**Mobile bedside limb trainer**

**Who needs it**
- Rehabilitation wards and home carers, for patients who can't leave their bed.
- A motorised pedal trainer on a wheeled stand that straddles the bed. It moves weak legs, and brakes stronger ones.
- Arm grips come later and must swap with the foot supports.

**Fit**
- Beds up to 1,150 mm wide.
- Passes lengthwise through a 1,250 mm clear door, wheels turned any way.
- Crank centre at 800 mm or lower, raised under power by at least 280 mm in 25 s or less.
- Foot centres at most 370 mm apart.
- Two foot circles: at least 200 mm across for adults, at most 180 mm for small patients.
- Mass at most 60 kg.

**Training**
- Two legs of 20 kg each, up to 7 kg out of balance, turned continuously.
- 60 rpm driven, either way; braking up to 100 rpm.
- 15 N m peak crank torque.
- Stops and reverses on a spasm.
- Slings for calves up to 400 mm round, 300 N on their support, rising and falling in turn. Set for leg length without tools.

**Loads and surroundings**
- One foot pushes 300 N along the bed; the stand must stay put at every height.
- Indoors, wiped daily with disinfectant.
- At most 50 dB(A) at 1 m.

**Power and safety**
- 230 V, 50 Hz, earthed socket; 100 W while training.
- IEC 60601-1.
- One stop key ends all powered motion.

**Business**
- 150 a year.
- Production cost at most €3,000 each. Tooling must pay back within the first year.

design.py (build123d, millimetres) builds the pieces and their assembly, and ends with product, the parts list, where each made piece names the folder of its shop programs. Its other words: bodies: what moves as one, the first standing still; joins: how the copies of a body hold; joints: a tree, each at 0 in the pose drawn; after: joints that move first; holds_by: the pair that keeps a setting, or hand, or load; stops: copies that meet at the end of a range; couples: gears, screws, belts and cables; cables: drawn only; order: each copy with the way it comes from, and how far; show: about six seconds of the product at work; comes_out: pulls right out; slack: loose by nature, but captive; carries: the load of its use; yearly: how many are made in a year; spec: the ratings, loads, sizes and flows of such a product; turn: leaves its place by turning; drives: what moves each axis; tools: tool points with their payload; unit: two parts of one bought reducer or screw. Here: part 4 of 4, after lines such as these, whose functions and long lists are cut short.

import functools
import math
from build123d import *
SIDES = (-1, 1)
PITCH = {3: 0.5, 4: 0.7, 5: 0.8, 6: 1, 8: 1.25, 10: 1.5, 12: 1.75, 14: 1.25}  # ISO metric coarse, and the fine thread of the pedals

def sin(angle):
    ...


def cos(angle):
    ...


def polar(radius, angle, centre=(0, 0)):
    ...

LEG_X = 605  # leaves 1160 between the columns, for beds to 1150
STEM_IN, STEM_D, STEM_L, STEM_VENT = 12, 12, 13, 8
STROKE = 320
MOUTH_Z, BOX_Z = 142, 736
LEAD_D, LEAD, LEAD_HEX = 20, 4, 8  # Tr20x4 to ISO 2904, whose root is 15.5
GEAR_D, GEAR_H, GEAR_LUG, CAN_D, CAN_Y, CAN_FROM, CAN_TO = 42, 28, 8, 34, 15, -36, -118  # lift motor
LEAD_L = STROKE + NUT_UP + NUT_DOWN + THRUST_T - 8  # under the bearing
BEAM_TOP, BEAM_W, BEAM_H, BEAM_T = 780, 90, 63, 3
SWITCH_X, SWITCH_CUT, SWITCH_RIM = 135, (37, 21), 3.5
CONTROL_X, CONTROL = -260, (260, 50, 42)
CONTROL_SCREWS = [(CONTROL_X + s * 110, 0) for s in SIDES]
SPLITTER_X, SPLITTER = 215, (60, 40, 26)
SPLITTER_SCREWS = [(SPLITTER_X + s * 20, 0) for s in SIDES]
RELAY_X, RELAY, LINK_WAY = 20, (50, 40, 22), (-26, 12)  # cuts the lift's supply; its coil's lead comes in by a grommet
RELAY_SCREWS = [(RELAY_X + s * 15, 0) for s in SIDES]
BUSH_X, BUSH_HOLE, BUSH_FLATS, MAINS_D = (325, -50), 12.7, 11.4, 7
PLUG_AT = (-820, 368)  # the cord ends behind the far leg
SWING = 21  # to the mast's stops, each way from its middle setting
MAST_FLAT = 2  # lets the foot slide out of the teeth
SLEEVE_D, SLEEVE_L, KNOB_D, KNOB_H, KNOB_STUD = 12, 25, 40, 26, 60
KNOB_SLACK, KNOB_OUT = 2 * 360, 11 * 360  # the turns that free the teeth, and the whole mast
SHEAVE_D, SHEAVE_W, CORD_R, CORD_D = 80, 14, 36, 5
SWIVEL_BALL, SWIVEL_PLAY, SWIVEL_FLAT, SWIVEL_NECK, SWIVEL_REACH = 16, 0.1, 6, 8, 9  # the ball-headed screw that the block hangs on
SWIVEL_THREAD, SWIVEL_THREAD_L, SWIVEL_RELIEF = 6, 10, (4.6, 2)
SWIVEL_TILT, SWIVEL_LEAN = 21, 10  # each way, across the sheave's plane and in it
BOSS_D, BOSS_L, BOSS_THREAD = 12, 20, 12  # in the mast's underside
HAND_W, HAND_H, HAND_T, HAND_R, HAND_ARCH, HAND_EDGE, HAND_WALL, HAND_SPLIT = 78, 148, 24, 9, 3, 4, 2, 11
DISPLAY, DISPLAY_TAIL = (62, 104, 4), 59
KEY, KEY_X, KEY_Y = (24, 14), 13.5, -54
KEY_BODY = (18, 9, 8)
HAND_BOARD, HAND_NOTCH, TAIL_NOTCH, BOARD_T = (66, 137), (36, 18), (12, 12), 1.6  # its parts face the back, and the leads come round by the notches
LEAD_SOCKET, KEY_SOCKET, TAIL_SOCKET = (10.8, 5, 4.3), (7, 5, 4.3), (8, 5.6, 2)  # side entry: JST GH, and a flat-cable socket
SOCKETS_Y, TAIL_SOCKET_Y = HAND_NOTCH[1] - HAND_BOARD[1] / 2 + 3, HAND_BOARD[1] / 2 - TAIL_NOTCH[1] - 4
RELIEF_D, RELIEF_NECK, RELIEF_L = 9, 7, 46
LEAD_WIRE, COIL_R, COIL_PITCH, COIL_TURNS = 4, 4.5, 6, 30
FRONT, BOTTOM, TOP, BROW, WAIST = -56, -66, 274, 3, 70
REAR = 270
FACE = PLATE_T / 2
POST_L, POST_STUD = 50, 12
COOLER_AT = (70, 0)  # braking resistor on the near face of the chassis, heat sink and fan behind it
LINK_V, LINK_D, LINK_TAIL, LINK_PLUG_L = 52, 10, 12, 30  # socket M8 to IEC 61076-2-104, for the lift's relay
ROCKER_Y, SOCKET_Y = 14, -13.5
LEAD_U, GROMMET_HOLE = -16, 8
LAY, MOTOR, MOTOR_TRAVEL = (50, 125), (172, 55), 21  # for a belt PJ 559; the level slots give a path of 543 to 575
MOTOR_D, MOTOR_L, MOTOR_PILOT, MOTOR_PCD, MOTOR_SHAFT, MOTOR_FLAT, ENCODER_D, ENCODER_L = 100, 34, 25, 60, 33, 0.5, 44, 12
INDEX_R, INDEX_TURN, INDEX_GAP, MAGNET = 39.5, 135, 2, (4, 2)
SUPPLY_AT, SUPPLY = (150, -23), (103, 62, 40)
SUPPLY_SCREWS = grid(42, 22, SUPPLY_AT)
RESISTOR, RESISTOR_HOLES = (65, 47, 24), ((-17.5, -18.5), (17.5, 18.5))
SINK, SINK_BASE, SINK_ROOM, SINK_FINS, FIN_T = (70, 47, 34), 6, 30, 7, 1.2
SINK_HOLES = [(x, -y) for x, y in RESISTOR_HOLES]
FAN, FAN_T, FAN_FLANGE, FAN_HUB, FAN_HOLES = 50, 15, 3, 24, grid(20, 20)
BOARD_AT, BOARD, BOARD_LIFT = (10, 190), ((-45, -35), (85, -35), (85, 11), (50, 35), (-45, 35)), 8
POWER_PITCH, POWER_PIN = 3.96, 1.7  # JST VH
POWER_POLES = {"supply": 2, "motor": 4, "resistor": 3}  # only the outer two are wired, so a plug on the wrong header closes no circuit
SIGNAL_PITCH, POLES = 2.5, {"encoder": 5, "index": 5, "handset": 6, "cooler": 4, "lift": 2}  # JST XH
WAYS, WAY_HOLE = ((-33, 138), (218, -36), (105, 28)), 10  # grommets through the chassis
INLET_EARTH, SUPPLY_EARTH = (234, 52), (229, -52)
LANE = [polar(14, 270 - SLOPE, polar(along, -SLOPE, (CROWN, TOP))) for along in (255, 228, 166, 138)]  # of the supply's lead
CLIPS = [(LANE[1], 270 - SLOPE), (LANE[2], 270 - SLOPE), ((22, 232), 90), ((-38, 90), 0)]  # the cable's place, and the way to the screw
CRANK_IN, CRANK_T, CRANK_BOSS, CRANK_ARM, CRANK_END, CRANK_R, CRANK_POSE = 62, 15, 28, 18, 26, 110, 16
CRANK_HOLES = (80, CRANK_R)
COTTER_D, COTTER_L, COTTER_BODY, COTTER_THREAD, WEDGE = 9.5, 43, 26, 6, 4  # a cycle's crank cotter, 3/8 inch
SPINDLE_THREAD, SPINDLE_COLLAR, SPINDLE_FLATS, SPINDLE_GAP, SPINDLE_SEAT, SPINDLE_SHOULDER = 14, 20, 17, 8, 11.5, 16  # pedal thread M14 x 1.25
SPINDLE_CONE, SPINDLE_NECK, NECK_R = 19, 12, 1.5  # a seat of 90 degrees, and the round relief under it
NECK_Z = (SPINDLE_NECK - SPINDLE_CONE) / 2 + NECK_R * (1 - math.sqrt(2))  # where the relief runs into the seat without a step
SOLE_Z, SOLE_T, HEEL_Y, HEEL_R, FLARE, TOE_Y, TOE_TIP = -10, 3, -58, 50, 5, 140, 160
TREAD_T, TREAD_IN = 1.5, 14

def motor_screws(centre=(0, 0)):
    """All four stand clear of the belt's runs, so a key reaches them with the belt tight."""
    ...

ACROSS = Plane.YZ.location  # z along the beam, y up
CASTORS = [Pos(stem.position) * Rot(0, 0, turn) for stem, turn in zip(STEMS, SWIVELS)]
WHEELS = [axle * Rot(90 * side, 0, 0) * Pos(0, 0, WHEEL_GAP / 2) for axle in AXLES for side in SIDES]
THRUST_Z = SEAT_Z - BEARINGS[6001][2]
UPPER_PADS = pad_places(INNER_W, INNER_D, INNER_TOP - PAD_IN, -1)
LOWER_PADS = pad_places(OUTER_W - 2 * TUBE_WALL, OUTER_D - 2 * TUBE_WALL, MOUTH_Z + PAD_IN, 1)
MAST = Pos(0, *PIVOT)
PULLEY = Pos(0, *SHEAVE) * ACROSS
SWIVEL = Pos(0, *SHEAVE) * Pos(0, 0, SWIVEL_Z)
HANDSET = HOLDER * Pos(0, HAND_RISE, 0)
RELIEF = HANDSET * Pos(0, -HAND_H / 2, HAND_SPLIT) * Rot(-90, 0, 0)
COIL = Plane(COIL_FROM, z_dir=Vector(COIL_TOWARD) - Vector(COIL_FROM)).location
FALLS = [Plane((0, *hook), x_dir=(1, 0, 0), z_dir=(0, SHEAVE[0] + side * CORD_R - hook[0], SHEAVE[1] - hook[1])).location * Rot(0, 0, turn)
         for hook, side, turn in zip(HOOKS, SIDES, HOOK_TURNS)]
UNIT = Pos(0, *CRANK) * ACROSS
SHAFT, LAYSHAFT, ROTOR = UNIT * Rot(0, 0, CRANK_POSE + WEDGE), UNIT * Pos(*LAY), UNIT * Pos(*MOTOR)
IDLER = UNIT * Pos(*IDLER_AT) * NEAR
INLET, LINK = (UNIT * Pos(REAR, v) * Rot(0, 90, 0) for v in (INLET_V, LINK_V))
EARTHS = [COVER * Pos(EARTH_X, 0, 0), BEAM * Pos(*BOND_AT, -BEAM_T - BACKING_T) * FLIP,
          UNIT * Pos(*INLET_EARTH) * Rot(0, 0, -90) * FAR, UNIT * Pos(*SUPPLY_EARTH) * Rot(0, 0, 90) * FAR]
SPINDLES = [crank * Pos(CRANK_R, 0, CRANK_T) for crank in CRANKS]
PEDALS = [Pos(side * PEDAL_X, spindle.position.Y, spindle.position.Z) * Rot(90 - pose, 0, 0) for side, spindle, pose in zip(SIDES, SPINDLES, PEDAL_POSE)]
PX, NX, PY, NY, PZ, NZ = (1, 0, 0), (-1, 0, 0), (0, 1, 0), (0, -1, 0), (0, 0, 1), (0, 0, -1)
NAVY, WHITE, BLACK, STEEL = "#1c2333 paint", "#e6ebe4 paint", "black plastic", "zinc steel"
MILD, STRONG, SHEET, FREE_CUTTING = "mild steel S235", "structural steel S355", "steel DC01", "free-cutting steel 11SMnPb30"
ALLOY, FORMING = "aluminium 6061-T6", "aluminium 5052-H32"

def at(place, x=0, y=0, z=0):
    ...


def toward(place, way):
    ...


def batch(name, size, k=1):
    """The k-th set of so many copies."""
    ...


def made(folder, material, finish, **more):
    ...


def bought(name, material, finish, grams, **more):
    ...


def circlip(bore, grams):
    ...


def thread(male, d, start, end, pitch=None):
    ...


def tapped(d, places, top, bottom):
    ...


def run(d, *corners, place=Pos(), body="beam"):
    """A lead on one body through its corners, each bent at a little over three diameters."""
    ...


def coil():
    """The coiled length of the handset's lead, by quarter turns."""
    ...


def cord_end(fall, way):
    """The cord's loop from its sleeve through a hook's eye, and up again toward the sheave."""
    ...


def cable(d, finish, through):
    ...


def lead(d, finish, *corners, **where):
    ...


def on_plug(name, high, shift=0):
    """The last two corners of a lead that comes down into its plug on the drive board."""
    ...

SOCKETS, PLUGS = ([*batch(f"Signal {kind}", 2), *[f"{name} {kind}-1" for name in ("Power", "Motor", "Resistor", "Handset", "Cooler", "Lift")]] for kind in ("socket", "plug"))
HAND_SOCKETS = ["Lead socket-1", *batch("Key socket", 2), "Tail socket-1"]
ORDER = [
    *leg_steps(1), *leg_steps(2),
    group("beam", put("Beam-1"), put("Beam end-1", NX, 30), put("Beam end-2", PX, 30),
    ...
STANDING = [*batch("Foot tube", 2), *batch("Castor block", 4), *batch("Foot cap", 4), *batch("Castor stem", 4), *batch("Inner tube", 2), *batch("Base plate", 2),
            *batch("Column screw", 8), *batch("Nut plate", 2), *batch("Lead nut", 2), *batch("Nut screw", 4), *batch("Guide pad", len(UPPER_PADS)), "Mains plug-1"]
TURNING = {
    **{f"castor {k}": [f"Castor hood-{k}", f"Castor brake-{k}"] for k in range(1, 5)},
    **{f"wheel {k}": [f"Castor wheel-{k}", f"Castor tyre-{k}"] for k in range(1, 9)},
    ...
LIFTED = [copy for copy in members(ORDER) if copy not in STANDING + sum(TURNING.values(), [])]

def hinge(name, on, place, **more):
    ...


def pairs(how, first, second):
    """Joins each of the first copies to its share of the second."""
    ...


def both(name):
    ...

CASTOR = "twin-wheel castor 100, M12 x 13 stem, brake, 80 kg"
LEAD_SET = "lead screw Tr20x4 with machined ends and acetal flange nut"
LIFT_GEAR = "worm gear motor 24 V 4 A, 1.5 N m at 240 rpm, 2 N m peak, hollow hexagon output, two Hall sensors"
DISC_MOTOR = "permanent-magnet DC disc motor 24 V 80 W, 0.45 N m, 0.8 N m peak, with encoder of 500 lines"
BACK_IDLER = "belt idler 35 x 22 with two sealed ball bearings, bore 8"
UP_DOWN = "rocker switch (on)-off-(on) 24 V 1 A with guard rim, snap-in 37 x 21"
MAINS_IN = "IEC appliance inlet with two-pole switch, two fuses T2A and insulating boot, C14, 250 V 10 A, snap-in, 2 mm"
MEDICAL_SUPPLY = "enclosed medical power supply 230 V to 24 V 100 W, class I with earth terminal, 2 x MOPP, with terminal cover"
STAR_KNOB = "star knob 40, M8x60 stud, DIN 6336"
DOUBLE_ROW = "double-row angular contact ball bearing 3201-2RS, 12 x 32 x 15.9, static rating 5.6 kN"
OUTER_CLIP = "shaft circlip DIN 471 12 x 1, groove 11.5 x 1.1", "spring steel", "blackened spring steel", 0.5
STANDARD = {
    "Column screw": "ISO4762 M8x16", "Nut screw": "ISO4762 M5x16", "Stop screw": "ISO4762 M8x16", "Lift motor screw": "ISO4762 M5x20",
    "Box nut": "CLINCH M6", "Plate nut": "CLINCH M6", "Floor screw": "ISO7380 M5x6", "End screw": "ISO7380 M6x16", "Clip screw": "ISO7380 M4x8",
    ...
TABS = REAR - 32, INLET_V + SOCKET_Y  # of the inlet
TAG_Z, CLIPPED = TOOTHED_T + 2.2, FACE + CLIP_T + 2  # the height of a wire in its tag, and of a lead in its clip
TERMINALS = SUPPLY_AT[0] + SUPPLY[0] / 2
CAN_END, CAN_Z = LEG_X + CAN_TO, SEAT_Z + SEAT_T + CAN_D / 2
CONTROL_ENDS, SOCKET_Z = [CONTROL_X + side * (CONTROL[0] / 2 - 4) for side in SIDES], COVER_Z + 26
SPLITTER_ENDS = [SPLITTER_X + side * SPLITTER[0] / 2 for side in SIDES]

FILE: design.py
RELAY_ENDS = [RELAY_X + side * RELAY[0] / 2 for side in SIDES]
PINS, PIN_Z = [polar(side * (RESISTOR[0] / 2 + 8), 90, COOLER_AT) for side in SIDES], FACE + RESISTOR[2] / 2  # of the braking resistor
HAND_LEAD_Z, HAND_MOUTH = HAND_SPLIT - BOARD_T - LEAD_SOCKET[2] / 2, SOCKETS_Y - LEAD_SOCKET[1] / 2  # the height of the handset's sockets, and their mouth

product = {
    "name": "Mobile active-passive limb trainer",
    "yearly": 150,
    "pieces": {
        "Foot tube": made("foot_tube", MILD, NAVY),
        "Castor block": made("castor_block", MILD, NAVY),
        "Foot cap": made("foot_cap", "PA12", BLACK),
        "Inner tube": made("inner_tube", MILD, WHITE),
        "Base plate": made("base_plate", MILD, WHITE),
        "Nut plate": made("nut_plate", MILD, WHITE),
        "Guide pad": made("guide_pad", "acetal (POM)", "#e6ebe4 plastic"),
        "Outer tube": made("outer_tube", MILD, WHITE),
        "Wiper": made("wiper", "felt", "#d5d8d2 felt"),
        "Motor box": made("motor_box", STRONG, WHITE),
        "Box end": made("box_end", MILD, WHITE),
        "Gusset": made("gusset", MILD, WHITE),
        "Bearing block": made("bearing_block", ALLOY, "aluminium"),
        "Motor plate": made("motor_plate", MILD, STEEL),
        "Beam": made("beam", STRONG, NAVY),
        "Beam end": made("beam_end", MILD, NAVY),
        "Backing plate": made("backing_plate", MILD, NAVY),
        "Beam cover": made("beam_cover", SHEET, NAVY),
        "Closed cuff": made("closed_cuff", "fabric", "black fabric"),
        "Open cuff": made("open_cuff", "fabric", "black fabric"),
        "Cradle shoe": made("cradle_shoe", MILD, NAVY),
        "Cradle arm": made("cradle_arm", STRONG, NAVY),
        "Cradle head": made("cradle_head", MILD, NAVY),
        "Plain lug": made("plain_lug", MILD, NAVY),
        "Tapped lug": made("tapped_lug", MILD, NAVY),
        "Mast pin": made("mast_pin", MILD, NAVY),
        "Mast foot": made("mast_foot", MILD, NAVY),
        "Mast": made("mast", MILD, NAVY),
        "Knob sleeve": made("knob_sleeve", FREE_CUTTING, STEEL),
        "Swivel boss": made("swivel_boss", MILD, NAVY, threads=tapped(SWIVEL_THREAD, [(0, 0)], 0, BOSS_THREAD)),
        "Swivel screw": made("swivel_screw", "alloy steel 42CrMo4", STEEL,
                             threads=[thread(True, SWIVEL_THREAD, (0, 0, SWIVEL_REACH + SWIVEL_RELIEF[1]), (0, 0, SWIVEL_REACH + SWIVEL_THREAD_L))]),
        "Pulley eye": made("pulley_eye", "phosphor bronze", "bronze"),
        "Cheek": made("cheek", SHEET, NAVY),
        "Cheek spacer": made("cheek_spacer", FREE_CUTTING, STEEL),
        "Sheave": made("sheave", "acetal (POM)", BLACK),
        "Holder": made("holder", SHEET, NAVY),
        "Handset back": made("handset_back", "PA12", "#f1f1ea paint"),
        "Handset front": made("handset_front", "PA12", "#f1f1ea paint"),
        "Handset board": made("handset_board", "FR4", "green plastic"),
        "Chassis": made("chassis", STRONG, NAVY),
        "Band": made("band", SHEET, NAVY),
        "Hanger rail": made("hanger_rail", MILD, NAVY),
        "Jack lug": made("jack_lug", MILD, STEEL),
        "Far shell": made("far_shell", "ABS V0", "#eceefa plastic"),
        "Near shell": made("near_shell", "ABS V0", "#eceefa plastic"),
        "Shell pillar": made("shell_pillar", "ABS V0", "#eceefa plastic"),
        "Spill shield": made("spill_shield", "ABS V0", "#eceefa plastic"),
        "Crank hub": made("crank_hub", FREE_CUTTING, STEEL),
        "Lay hub": made("lay_hub", FREE_CUTTING, STEEL),
        "Crankshaft": made("crankshaft", "steel C45", "blackened steel"),
        "Layshaft": made("layshaft", "steel C45", "blackened steel"),
        "Crank pulley": made("crank_pulley", ALLOY, "aluminium"),
        "Lay pulley": made("lay_pulley", ALLOY, "aluminium"),
        "Lay pinion": made("lay_pinion", FREE_CUTTING, "blackened steel"),
        "Motor pinion": made("motor_pinion", FREE_CUTTING, "blackened steel"),
        "Idler spacer": made("idler_spacer", FREE_CUTTING, STEEL),
        "Drive board": made("drive_board", "FR4", "green plastic"),
        "Crank arm": made("crank_arm", STRONG, NAVY, threads=tapped(SPINDLE_THREAD, [(r, 0) for r in CRANK_HOLES], CRANK_T - (SPINDLE_CONE - SPINDLE_THREAD) / 2, 0)),
        "Spindle": made("spindle", "alloy steel 42CrMo4", STEEL, threads=[thread(True, SPINDLE_THREAD, (0, 0, NECK_Z - NECK_R), (0, 0, -CRANK_T))]),
        "Pedal hub": made("pedal_hub", ALLOY, NAVY),
        "Sole": made("sole", FORMING, NAVY),
        "Heel wall": made("heel_wall", FORMING, NAVY),
        "Heel weight": made("heel_weight", MILD, NAVY),
        "Tread": made("tread", "rubber", "#46566e rubber"),
        "Strap yoke": made("strap_yoke", FORMING, NAVY),
        "Strap": made("strap", "fabric", "black fabric"),
        "Hook strap": made("hook_strap", "fabric", "black fabric"),

        "Castor stem": bought(CASTOR, "zinc steel", STEEL, 60, threads=[thread(True, STEM_D, (0, 0, 0), (0, 0, STEM_L))]),
        "Castor hood": bought(CASTOR, "PA6", "#d9dcd8 plastic", 190),
        "Castor brake": bought(CASTOR, "PA6", "#d9dcd8 plastic", 16),
        "Castor wheel": bought(CASTOR, "PA6", "#c9cecd plastic", 80),
        "Castor tyre": bought(CASTOR, "TPU", "#3c4146 rubber", 42),
        "Lead screw": bought(LEAD_SET, "steel C45", "bright steel", 730, threads=tapped(8, [(0, 0)], -LEAD_L, 18 - LEAD_L)),
        "Lead nut": bought(LEAD_SET, "acetal (POM)", "white plastic", 25),
        "Stop washer": bought("large washer DIN 440 R M8, 28 x 3, zinc steel", "mild steel", STEEL, 13),
        "Lift circlip": bought(*OUTER_CLIP, flexible=True),
        "Lift motor": bought(LIFT_GEAR, "zinc steel", STEEL, 520),
        "Lift motor output": bought(LIFT_GEAR, "steel", "bright steel", 22),
        "Lift switch": bought(UP_DOWN, "PA6", BLACK, 12),
        "Lift rocker": bought(UP_DOWN, "PA6", BLACK, 3),
        "Lift control": bought("lift control box 230 V to 24 V 200 W, two Hall-synchronised channels with learned end limits, fused", "PC-ABS V0", BLACK, 600,
                               threads=tapped(4, [(x - CONTROL_X, y) for x, y in CONTROL_SCREWS], 0, 8)),
        "Mains splitter": bought("mains distribution block 250 V 10 A, three poles, one in and four out, with cord clamps and a fuse T4A in live and in neutral",
                                 "PA6 V0", "grey plastic", 60, threads=tapped(4, [(x - SPLITTER_X, y) for x, y in SPLITTER_SCREWS], 0, 8)),
        "Lift relay": bought("enclosed relay module with cord clamps, two make contacts 250 V 8 A, coil 5 V 80 mA, reinforced insulation", "PA6 V0", "grey plastic", 45,
                             threads=tapped(4, [(x - RELAY_X, y) for x, y in RELAY_SCREWS], 0, 8)),
        "Earth tag": bought("crimp ring terminal M4 for the earth wire, 1.5 mm2", "copper, tinned", "tin", 0.6),
        "Earth washer": bought("toothed lock washer DIN 6798 A, M4, 8 x 0.5", "spring steel", STEEL, 0.1),
        "Cable clip": bought("nylon P-clip 4 mm, 10 wide, M4, black", "PA6", BLACK, 0.55, flexible=True),
        "Sensor clip": bought("nylon P-clip 3 mm, 10 wide, M4, black", "PA6", BLACK, 0.5, flexible=True),
        "Cord bush": bought("snap-in strain relief for a round cord of 7, in a hole of 12.7 with flats, 150 N", "PA6", "white plastic", 1.6),
        "Mains plug": bought("mains plug CEE 7/7 250 V 10 A with its cord 3 x 1 mm2", "PVC", "white plastic", 260),
        "Cuff ring": bought("welded square ring 24 x 3", "stainless steel 304", "chrome", 5),
        "Cuff tape": bought("sew-on hook tape 50 wide, 100 long", "fabric", "black fabric", 1.6),
        "Knob": bought(STAR_KNOB, "pa6, glass-filled", BLACK, 16.5),
        "Knob stud": bought(STAR_KNOB, "zinc steel", STEEL, 29, threads=[thread(True, 8, (0, 0, 0), (0, 0, -KNOB_STUD))]),
        "Cord sleeve": bought("crimp sleeve for 5 mm cord, with shrink tube", "aluminium", BLACK, 3),
        "Snap hook": bought("stainless snap hook 50 x 5, 100 kg", "stainless steel 304", "chrome", 17),
        "Display": bought("TFT touch display 4.3 inch, 5 V 1 W, serial link on a flat tail of 6 x 0.5", "glass", "#0b0c10 plastic", 62),
        "Key": bought("self-adhesive flat push key 24 x 14 with a changeover contact, 24 V 0.5 A, and a lead of three cores (common, make, break) with a JST GH plug", "PET", "#1d2f7c plastic", 2.5),
        "Lead socket": bought("JST GH side-entry socket with its plug, 6 poles, 1 A", "PA6", "white plastic", 0.3),
        "Key socket": bought("JST GH side-entry socket with its plug, 3 poles, 1 A", "PA6", "white plastic", 0.2),
        "Tail socket": bought("flat-cable socket Hirose FH12 with flip lock, 6 poles at 0.5, 0.5 A", "PA6", "white plastic", 0.1),
        "Bend relief": bought("bend relief, moulded on the 4 mm coiled lead", "TPE", "white plastic", 2),
        **{name: bought("male-female hexagon standoff M4 x 50 + 12, 8 across flats, steel", "zinc steel", STEEL, 21,
                        threads=[thread(True, 4, (0, 0, 0), (0, 0, -POST_STUD)), *tapped(4, [(0, 0)], POST_L, POST_L - 12)]) for name in ("Near post", "Top post")},
        "Far post": bought("hexagon standoff M4 x 50, female-female, 8 across flats, steel", "zinc steel", STEEL, 19,
                           threads=tapped(4, [(0, 0)], 0, 12) + tapped(4, [(0, 0)], POST_L, POST_L - 12)),
        "Crank circlip": circlip(35, 3.2),
        "Lay circlip": circlip(28, 1.8),
        "Pedal circlip": circlip(32, 2.2),
        "Sheave circlip": circlip(26, 1.6),
        "Pedal bearing outer": bought(DOUBLE_ROW, "bearing steel", "bright steel", 40),
        "Pedal bearing inner": bought(DOUBLE_ROW, "bearing steel", "bright steel", 18),
        "Spindle circlip": bought(*OUTER_CLIP, flexible=True),
        "Crank key": bought("round-ended key 5 x 5 x 16, DIN 6885", "steel C45", "bright steel", 2.9),
        "Lay key": bought("round-ended key 3 x 3 x 16, DIN 6885", "steel C45", "bright steel", 1.1),
        "Crank motor": bought(DISC_MOTOR, "steel", "black paint", 1050, threads=tapped(5, motor_screws(), 0, 10)),
        "Crank motor rotor": bought(DISC_MOTOR, "steel", "bright steel", 160),
        "Encoder": bought(DISC_MOTOR, "PC", BLACK, 25),
        "Crank belt": bought("ribbed belt ISO 9982, 8 PJ 483", "rubber", "black rubber", 32),
        "Motor belt": bought("ribbed belt ISO 9982, 4 PJ 559", "rubber", "black rubber", 19),
        "Idler core": bought(BACK_IDLER, "bearing steel", "bright steel", 24),
        "Idler roller": bought(BACK_IDLER, "steel", "bright steel", 105),
        "Idler screw": bought("cup square bolt DIN 603 M8x50, 8.8", "zinc steel", STEEL, 26, threads=[thread(True, 8, (0, 0, -28), (0, 0, -50))]),
        "Index sensor": bought("Hall sensor M8x1, 5 V 10 mA", "brass", "nickel", 10, threads=[thread(True, 8, (0, 0, 0), (0, 0, -30), 1)]),
        "Power supply": bought(MEDICAL_SUPPLY, "aluminium", "aluminium", 260,
                               threads=tapped(3, [(x - SUPPLY_AT[0], y - SUPPLY_AT[1]) for x, y in SUPPLY_SCREWS], 0, 6)),
        "Terminal cover": bought(MEDICAL_SUPPLY, "PC V0", "clear", 3),
        "Brake resistor": bought("aluminium-housed braking resistor 6.8 ohm 100 W with thermal switch, which opens at 90 C", "aluminium", "#c9a43a paint", 115),
        "Heat sink": bought("finned heat sink 70 x 47 x 34 for a fan of 50, 0.6 K/W when blown", "aluminium", "aluminium", 165,
                            threads=tapped(4, SINK_HOLES, 0, 12) + tapped(3, FAN_HOLES, SINK[2], SINK[2] - 8)),
        "Fan": bought("axial fan 50 x 50 x 15, 24 V 2 W, 28 m3/h", "PBT-GF30", BLACK, 27),
        "Board post": bought("brass board standoff M3 x 8 with a stud of 6", "brass", "brass", 1.8,
                             threads=[thread(True, 3, (0, 0, -0.75), (0, 0, -6)), *tapped(3, [(0, 0)], BOARD_LIFT, BOARD_LIFT - 6)]),
        "Power socket": bought("JST VH header, 2 poles, 10 A", "PA6", "white plastic", 0.7),
        "Power plug": bought("JST VH plug, 2 poles, 10 A", "PA6", "white plastic", 0.8),
        **{f"{name} {kind}": bought(f"JST VH {sold}, {POWER_POLES[name.lower()]} poles, 10 A", "PA6", "white plastic", round(0.35 * POWER_POLES[name.lower()], 1))
           for name in ("Motor", "Resistor") for kind, sold in (("socket", "header"), ("plug", "plug"))},
        "Signal socket": bought("JST XH header, 5 poles, 3 A", "PA6", "white plastic", 0.6),
        "Signal plug": bought("JST XH plug, 5 poles, 3 A", "PA6", "white plastic", 0.5),
        **{f"{name} {kind}": bought(f"JST XH {sold}, {POLES[name.lower()]} poles, 3 A", "PA6", "white plastic", round(0.1 * POLES[name.lower()], 1))
           for name in ("Handset", "Cooler", "Lift") for kind, sold in (("socket", "header"), ("plug", "plug"))},
        "Mains inlet": bought(MAINS_IN, "PA6 V0", BLACK, 30),
        "Mains rocker": bought(MAINS_IN, "PA6 V0", BLACK, 2),
        "Inlet boot": bought(MAINS_IN, "PVC", BLACK, 1.5),
        "Link socket": bought("panel socket M8, 3 poles, 60 V 3 A, body M10 x 0.75", "brass", "nickel", 6, threads=[thread(True, LINK_D, (0, 0, -1), (0, 0, -LINK_TAIL), 0.75)]),
        "Link nut": bought("panel nut M10 x 0.75, 12 across flats", "brass", "nickel", 1, threads=[thread(False, LINK_D, (0, 0, 0), (0, 0, 2.5), 0.75)]),
        "Link plug": bought("plug M8, 3 poles, 60 V 3 A, moulded on its lead", "TPU", BLACK, 8),
        "Unit plug": bought("angled connector IEC 60320 C13, 250 V 10 A, with its cord", "PVC", "white plastic", 70),
        "Lead grommet": bought("rubber grommet, hole 8, bore 4.5, 2 mm panel", "rubber", "black rubber", 0.5, flexible=True),
        "Chassis grommet": bought("rubber grommet, hole 10, bore 5, 6 mm panel", "rubber", "black rubber", 0.8, flexible=True),
        "Cotter": bought("cycle crank cotter 9.5 x 43, M6", "mild steel", STEEL, 17, threads=[thread(True, COTTER_THREAD, (0, 0, -1), (0, 0, COTTER_BODY - COTTER_L))]),
        "Strap washer": bought("large or penny washer ISO7093 M4, 12 x 1, zinc steel", "mild steel", STEEL, 0.8),
        **{name: {"bought": size, **({"finish": STEEL} if size.startswith("ISO7380") else {})} for name, size in STANDARD.items()},
    },
    "bodies": {"frame": STANDING, "beam": LIFTED, **TURNING},
    # The bearings' inner rings are pressed on k6 journals, which are drawn at their nominal size
    "joins": [
        *pairs("weld", batch("Castor block", 4), both("Foot tube")), *pairs("glue", batch("Foot cap", 4), batch("Castor block", 4)),
        *pairs("weld", both("Base plate"), both("Inner tube")), *pairs("weld", both("Nut plate"), both("Inner tube")),
        *pairs("weld", both("Motor box"), both("Outer tube")), *pairs("weld", both("Box end"), both("Motor box")),
        *pairs("weld", batch("Gusset", 4), both("Outer tube")), *pairs("weld", batch("Gusset", 4), both("Motor box")),
        *pairs("press", batch("Box nut", 4), both("Motor box")), *pairs("press", batch("Plate nut", 4), both("Motor plate")),
        ["Backing plate-1", "Beam-1", "weld"], ["Earth stud-1", "Beam cover-1", "press"], *pairs("glue", both("Wiper"), both("Outer tube")),
        *pairs("press", batch("Guide pad", len(UPPER_PADS) + len(LOWER_PADS)), both("Inner tube") + both("Outer tube")),
        *pairs("press", both("Lift bearing inner"), both("Lead screw")), *pairs("snap", both("Lift circlip"), both("Lead screw")),
        *pairs("weld", both("Beam end"), ["Beam-1"]), ["Lift switch-1", "Beam-1", "snap"], *pairs("snap", [*both("Cord bush"), "Lead grommet-2"], ["Beam cover-1"]),
        ["Closed cuff-1", "Beam-1", "rests"], ["Open cuff-1", "Closed cuff-1", "rests"], *pairs("sew", both("Cuff tape"), ["Closed cuff-1", "Open cuff-1"]),
        *pairs("weld", ["Cradle shoe-1", "Cradle head-1", "Plain lug-1", "Tapped lug-1"], ["Cradle arm-1"]), *pairs("weld", ["Plain lug-1", "Tapped lug-1"], ["Cradle head-1"]),
        ["Mast pin-1", "Plain lug-1", "weld"], ["Mast pin-1", "Tapped lug-1", "weld"], *pairs("weld", ["Mast foot-1", "Swivel boss-1", "Holder-1"], ["Mast-1"]),
        ["Sheave bearing outer-1", "Sheave-1", "press"], ["Sheave circlip-1", "Sheave-1", "snap"],
        *pairs("glue", ["Display-1", *both("Key")], ["Handset front-1"]), *pairs("solder", HAND_SOCKETS, ["Handset board-1"]), ["Handset back-1", "Holder-1", "rests"],
        *pairs("weld", ["Band-1", "Hanger rail-1"], ["Chassis-1"]), ["Band-1", "Hanger rail-1", "weld"], *pairs("snap", ["Mains inlet-1", "Lead grommet-1"], ["Band-1"]),
        ["Shell pillar-1", "Near shell-1", "glue"], ["Pillar insert-1", "Shell pillar-1", "press"],
        *pairs("snap", batch("Chassis grommet", len(WAYS)), ["Chassis-1"]), ["Unit plug-1", "Mains inlet-1", "press"], ["Link plug-1", "Link socket-1", "press"],
        *pairs("press", both("Crank bearing inner"), ["Crankshaft-1"]), ["Crank circlip-1", "Crank hub-1", "snap"],
        *pairs("press", both("Lay bearing inner"), ["Layshaft-1"]), ["Lay circlip-1", "Lay hub-1", "snap"],
        ["Index magnet-1", "Crank pulley-1", "glue"], *pairs("solder", SOCKETS, ["Drive board-1"]), *pairs("press", PLUGS, SOCKETS),
        *pairs("press", both("Pedal bearing inner"), both("Spindle")),
        *pairs("snap", both("Spindle circlip"), both("Spindle")), *pairs("snap", both("Pedal circlip"), both("Pedal hub")),
        *pairs("weld", both("Heel wall"), both("Sole")), *pairs("weld", both("Strap yoke"), both("Sole")), *pairs("glue", both("Tread"), both("Sole")),
        *pairs("press", batch("Sole stud", 12), both("Sole")), *pairs("press", batch("Strap stud", 4), both("Strap yoke")),
    ],

    "joints": [
        {"name": "lift", "type": "slide", "on": "frame", "moves": "beam", "at": [0, 0, BOX_Z], "axis": list(PZ), "range": [0, STROKE]},
        *[hinge(f"lift screw {k}", "beam", Pos(side * LEG_X, 0, THRUST_Z)) for k, side in enumerate(SIDES, 1)],
        hinge("crank", "beam", UNIT), hinge("layshaft", "beam", LAYSHAFT), hinge("rotor", "beam", ROTOR), hinge("idler", "beam", IDLER),
        *[hinge(f"pedal {k}", "crank", Pos(spindle.position) * ACROSS, holds_by="load") for k, spindle in enumerate(SPINDLES, 1)],
        # With the legs unhooked and the knob slack, the mast slides out of its teeth and is set for the leg's length.
        {"name": "knob", "type": "screw", "on": "beam", "moves": "knob", "at": at(MAST), "axis": list(NX), "pitch": PITCH[8], "range": [0, KNOB_OUT], "comes_out": True},
        {"name": "mast", "type": "turn-slide", "on": "beam", "moves": "mast", "at": at(MAST), "axis": list(NX), "range": {"slide": [0, MAST_FLAT], "turn": [-SWING, SWING]},
         "after": {"knob": KNOB_SLACK, "mast.slide": MAST_FLAT}, "holds_by": ["Mast foot-1", "Tapped lug-1"]},
        # The block hangs on its ball by its weight; it can be lifted by 3, and is captive under the boss.
        {"name": "block", "type": "ball", "on": "mast", "moves": "block", "at": at(SWIVEL), "axis": list(PZ),
         "range": {"tilt": [-SWIVEL_TILT, SWIVEL_TILT], "lean": [-SWIVEL_LEAN, SWIVEL_LEAN]}, "holds_by": "load", "slack": True},
        hinge("sheave", "block", PULLEY),
        # A castor's pedal locks its wheels and its swivel, inside the bought unit
        *[hinge(f"castor {k}", "frame", castor) for k, castor in enumerate(CASTORS, 1)],
        *[hinge(f"wheel {k}", f"castor {(k + 1) // 2}", wheel) for k, wheel in enumerate(WHEELS, 1)],
    ],
    "stops": [{"joint": "lift", "at": 0, "between": ["Bearing block-1", "Lead nut-1"]}, {"joint": "lift", "at": STROKE, "between": ["Stop washer-1", "Lead nut-1"]},
              {"joint": "mast.turn", "at": -SWING, "between": ["Mast foot-1", "Cradle head-1"]}, {"joint": "mast.turn", "at": SWING, "between": ["Mast foot-1", "Mast pin-1"]},
              {"joint": "mast.slide", "at": MAST_FLAT, "between": ["Mast foot-1", "Plain lug-1"]}],
    "couples": [
        *[{"follows": f"lift screw {k}", "drive": "lift", "ratio": 360 / LEAD, "between": [f"Lead screw-{k}", f"Lead nut-{k}"], "unit": True} for k in (1, 2)],
        {"follows": "layshaft", "drive": "crank", "between": ["Lay pinion-1", "Crank pulley-1"], "belt": "Crank belt-1"},
        {"follows": "rotor", "drive": "layshaft", "between": ["Motor pinion-1", "Lay pulley-1"], "belt": "Motor belt-1"},
        {"follows": "idler", "drive": "crank", "between": ["Idler roller-1", "Crank pulley-1"], "belt": "Crank belt-1", "crossed": True},
    ],
    # Crank: 0.45 and 0.8 N m at 89% through 21.4 to 1, taken at the belts' cords. It drives to 60 rpm, and brakes a patient who pedals to 100.
    "drives": [
        {"joint": "lift", "by": ["Lift motor-1", "Lift motor output-1"], "rated": 1400, "peak": 1800, "speed": 16, "brake": True},
        {"joint": "crank", "by": ["Crank motor-1", "Crank motor rotor-1"], "rated": 8.5, "peak": 15, "speed": 360, "brake": False},
    ],
    # A leg of 20 kg lies in each pedal; the two balance each other, and the drive turns what is left over.
    "tools": [{"on": f"Tread-{k}", "at": at(pedal), "payload_kg": 20} for k, pedal in enumerate(PEDALS, 1)],
    "carries": [{"on": both("Tread"), "newtons": 400}],
    # 230 V, 10 A: plug, cord, and the splitter in the beam, with a fuse in each pole; from it the unit's switched inlet, and through the lift relay the lift control.
    # Earth: a stud on the cover, and a screw each on beam and chassis; a second screw on the chassis earths the power supply. All are on bare metal.
    # 24 V, 8 A, lift control: each lift motor by a pair, and its Hall sensors by a thinner lead, to its own channel; the hold-to-run switch by its lead.
    # 24 V, 4.2 A, power supply: drive board and fan. Behind the board's stop relay, its bridge feeds the crank motor (4 A, 7 A peak at low speed),
    # and its chopper the braking resistor (3.5 A). The resistor's 70 W pass through bare, pasted chassis into the blown heat sink, and warm it by 50 K.
    # 5 V, 1 A, converter on the drive board: controller, encoder, index sensor, both relays, and by the coiled lead the handset with its display (RS-485).
    # One closed loop holds both relays in: the stop key's break contact (the left key), the stop relay's own contact, and the resistor's thermal switch.
    # Stop, a broken core, a hot resistor or the mains switch drops crank and lift together, and they stay off until the start key is pressed.
    # On the cooler's plug, poles 1 and 2 feed the fan (black lead); poles 3 and 4 take the thermal switch (white lead) into that loop.
    "cables": [
        cable(MAINS_D, "white plastic", [
            *run(MAINS_D, (SPLITTER_ENDS[1], 0, 733), (262, 0, 733), (285, 0, 750), (BUSH_X[0], 0, 750), (BUSH_X[0], 0, 700)),
            ["beam", [283, 20, 593], [-1, 0.55, -2.4]], ["frame", [106, 170, 270], [-1, 1, -1.5]], ["frame", [-50, 400, 50], [-1, 1, -0.8]],
            ["frame", [-150, 440, MAINS_D / 2], [-1, -0.7, 0]], ["frame", [-300, 295, MAINS_D / 2], list(NX)],
            ["frame", [-536, 386, MAINS_D / 2], [-1, 0.1, 0]], ["frame", [-677, 360, MAINS_D / 2], list(NX)], ["frame", [*PLUG_AT, 19.7], list(NX)]]),
        lead(MAINS_D, "white plastic", (SPLITTER_ENDS[0], 5, 733), (100, 5, 733), (55, 0, 750), (BUSH_X[1], 0, 750), (BUSH_X[1], 0, 640),
             at(INLET, 0, SOCKET_Y - 80, 14), at(INLET, 0, SOCKET_Y - 32, 14)),
        lead(6, "black rubber", (SPLITTER_ENDS[0], -12, 728), (RELAY_ENDS[1], -12, 728)),
        lead(6, "black rubber", (RELAY_ENDS[0], -12, 728), (-75, -12, 728), (-110, 0, SOCKET_Z), (CONTROL_ENDS[1], 0, SOCKET_Z)),
        lead(3, "black rubber", (RELAY_ENDS[0], LINK_WAY[1], 732), (*LINK_WAY, 732), (*LINK_WAY, 690), (0, -62, 690), (0, -62, at(LINK)[2]), at(LINK, z=3 + LINK_PLUG_L)),
        lead(2.2, "green plastic", (SPLITTER_ENDS[0], 0, 723), (160, 0, 723), at(EARTHS[0], 40, 0, TAG_Z), at(EARTHS[0], 17, 0, TAG_Z)),
        lead(2.2, "green plastic", (SPLITTER_ENDS[0], 14, 728), (165, 14, 728), (140, 14, 741), (112, 3, 741), (85, 3, 762), at(EARTHS[1], 50, 0, TAG_Z), at(EARTHS[1], 17, 0, TAG_Z)),
        *[lead(d, "black rubber", (side * CAN_END, side * CAN_Y, CAN_Z + up), (end + side * 55, side * CAN_Y, CAN_Z + up),
               (end + side * 20, side * CAN_Y, SOCKET_Z + up), (end, side * CAN_Y, SOCKET_Z + up))
          for side, end in zip(SIDES, CONTROL_ENDS) for d, up in ((5.5, -2.2), (3, 3))],
        lead(3, "black rubber", (SWITCH_X, 0, BEAM_TOP - 18), (SWITCH_X, 0, 750), (100, -CAN_Y, 750), (-100, -CAN_Y, 750),
             (-120, -CAN_Y, SOCKET_Z), (CONTROL_ENDS[1], -CAN_Y, SOCKET_Z)),
        lead(2, "brown plastic", (*TABS, -7), (228, TABS[1], -7), (212, 2, -16), (TERMINALS, 2, -16), place=UNIT),
        lead(2, "blue plastic", (*TABS, 7), (229, TABS[1], 7), (222, -9, -16), (TERMINALS, -9, -16), place=UNIT),
        lead(2, "green plastic", (*TABS, 0), (228, TABS[1], 0), (INLET_EARTH[0], 16, -FACE - TAG_Z), (INLET_EARTH[0], INLET_EARTH[1] - 17, -FACE - TAG_Z), place=UNIT),
        lead(2, "green plastic", (TERMINALS, -20, -16), (212, -20, -16), (SUPPLY_EARTH[0], -20, -FACE - TAG_Z), (SUPPLY_EARTH[0], SUPPLY_EARTH[1] + 17, -FACE - TAG_Z), place=UNIT),
        lead(4, "red plastic", (TERMINALS, WAYS[1][1], -20), (*WAYS[1], -20), (*WAYS[1], 42), (*LANE[0], 42),
             (*LANE[0], CLIPPED), (*LANE[3], CLIPPED), (*LANE[3], 41), *on_plug("supply", 41), place=UNIT),
        lead(4, "black rubber", (*polar(MOTOR_D / 2, 135, MOTOR), 28), (114, 106, 28), (92, 140, 40), *on_plug("motor", 40), place=UNIT),
        lead(2, "white plastic", (*PINS[1], PIN_Z), (PINS[1][0], 50, PIN_Z), (76, 66, 42), (76, 135, 42), *on_plug("resistor", 42, -POWER_PITCH), place=UNIT),
        lead(2, "white plastic", (*PINS[0], PIN_Z), (PINS[0][0], -49, PIN_Z), (98, -49, PIN_Z), (98, 20, 42), (79, 137, 42), *on_plug("resistor", 42, POWER_PITCH), place=UNIT),
        lead(2.5, "white plastic", (COOLER_AT[0] + 13.5, 20, PIN_Z), (93, 20, PIN_Z), (93, 45, 32), (85, 118, 32), *on_plug("cooler", 32, SIGNAL_PITCH), place=UNIT),
        lead(2.5, "black rubber", (COOLER_AT[0] + FAN / 2, 18, -44), (*WAYS[2], -44), (*WAYS[2], 37), (90, 120, 37), *on_plug("cooler", 37, -SIGNAL_PITCH), place=UNIT),
        lead(3, "black rubber", (REAR - LINK_TAIL, LINK_V, 0), (247, LINK_V, 0), (247, LINK_V, 24), (247, 92, 24), (160, 150, 24), (110, 161, 34),
             *on_plug("lift", 34), place=UNIT),
        lead(3, "grey plastic", (MOTOR[0], MOTOR[1] + 27, 42), (MOTOR[0], 125, 42), (60, 197, 47), *on_plug("encoder", 47), place=UNIT),
        lead(3, "grey plastic", (*polar(INDEX_R, INDEX_TURN), -20), (*polar(INDEX_R, INDEX_TURN), -34), (CLIPS[3][0][0], 52, -34), (CLIPS[3][0][0], 75, 0.5 - CLIPPED),
             (CLIPS[3][0][0], 104, 0.5 - CLIPPED), (CLIPS[3][0][0], 120, -22), (*WAYS[0], -22), (*WAYS[0], 38), *on_plug("index", 38), place=UNIT),
        lead(0.3, "#c8862a plastic", (0, DISPLAY_TAIL, HAND_T - HAND_WALL - DISPLAY[2]),
             *[(0, y, HAND_SPLIT - BOARD_T - TAIL_SOCKET[2] / 2) for y in (DISPLAY_TAIL, TAIL_SOCKET_Y + TAIL_SOCKET[1] / 2)], place=HANDSET, body="mast"),
        *[lead(1.2, "grey plastic", (side * KEY_X, KEY_Y - 2, HAND_T - 0.6 - KEY_BODY[2]), (side * KEY_X, KEY_Y - 2, HAND_LEAD_Z),
               (side * KEY_X, HAND_MOUTH, HAND_LEAD_Z), place=HANDSET, body="mast") for side in SIDES],
        cable(LEAD_WIRE, "white plastic", [
            *run(LEAD_WIRE, *[at(HANDSET, 0, HAND_MOUTH - back, HAND_LEAD_Z) for back in (0, 4)], at(RELIEF, z=10), at(RELIEF, z=-RELIEF_L - 4), body="mast"), *coil(),
            ["mast", at(COIL, z=COIL_TURNS * COIL_PITCH + 12), toward(COIL, PZ)],
            *run(LEAD_WIRE, (-22, -500, 1020), (-20, -481, 1006), (-20, -452, 1024),
                 *[at(UNIT, *corner) for corner in ((LEAD_U, TOP + 29, 0), (LEAD_U, TOP - 8, 0), (LEAD_U, TOP - 26, CLIPPED), (LEAD_U, CLIPS[2][0][1], CLIPPED),
                                                    (41, CLIPS[2][0][1], CLIPPED), (41, CLIPS[2][0][1], 36), (-23, CLIPS[2][0][1], 36), *on_plug("handset", 36))])]),
        cable(CORD_D, "#23262e fabric", [
            *cord_end(FALLS[0], 1), *[["block", at(PULLEY, *polar(CORD_R, turn)), [0, sin(turn), -cos(turn)]] for turn in range(180, -1, -45)], *cord_end(FALLS[1], -1)]),
    ],
    "order": ORDER,
    "show": [
        {"move": {"knob": KNOB_SLACK}, "seconds": 0.3}, {"move": {"mast.slide": MAST_FLAT}, "seconds": 0.1},
        {"move": {"mast.turn": 10, "block.lean": -10}, "seconds": 0.5}, {"move": {"mast.turn": 0, "block.lean": 0}, "seconds": 0.5},
        {"move": {"mast.slide": 0}, "seconds": 0.1}, {"move": {"knob": 0}, "seconds": 0.3},
        {"move": {"lift": 200, "block.turn": 90}, "seconds": 1.2},
        {"move": {"crank": 720, "pedal 1": -720, "pedal 2": -720, "sheave": 180}, "seconds": 2.2, "steady": True},
        {"move": {"crank": 360, "pedal 1": -360, "pedal 2": -360, "sheave": 0}, "seconds": 1.2},
        {"move": {"lift": 0, "block.turn": 0}, "seconds": 0.8},
    ],
    # The watts are those of training; the lift draws 200 more for the seconds that it runs.
    "spec": {"grams": 51000, "volts": 230, "watts": 100,
             "loads": [{"on": "Tread-2", "newtons": 300, "way": list(PY), "at": at(PEDALS[1], z=SOLE_Z + TREAD_T)}, {"joint": "crank", "newton_metres": 15}]},
}
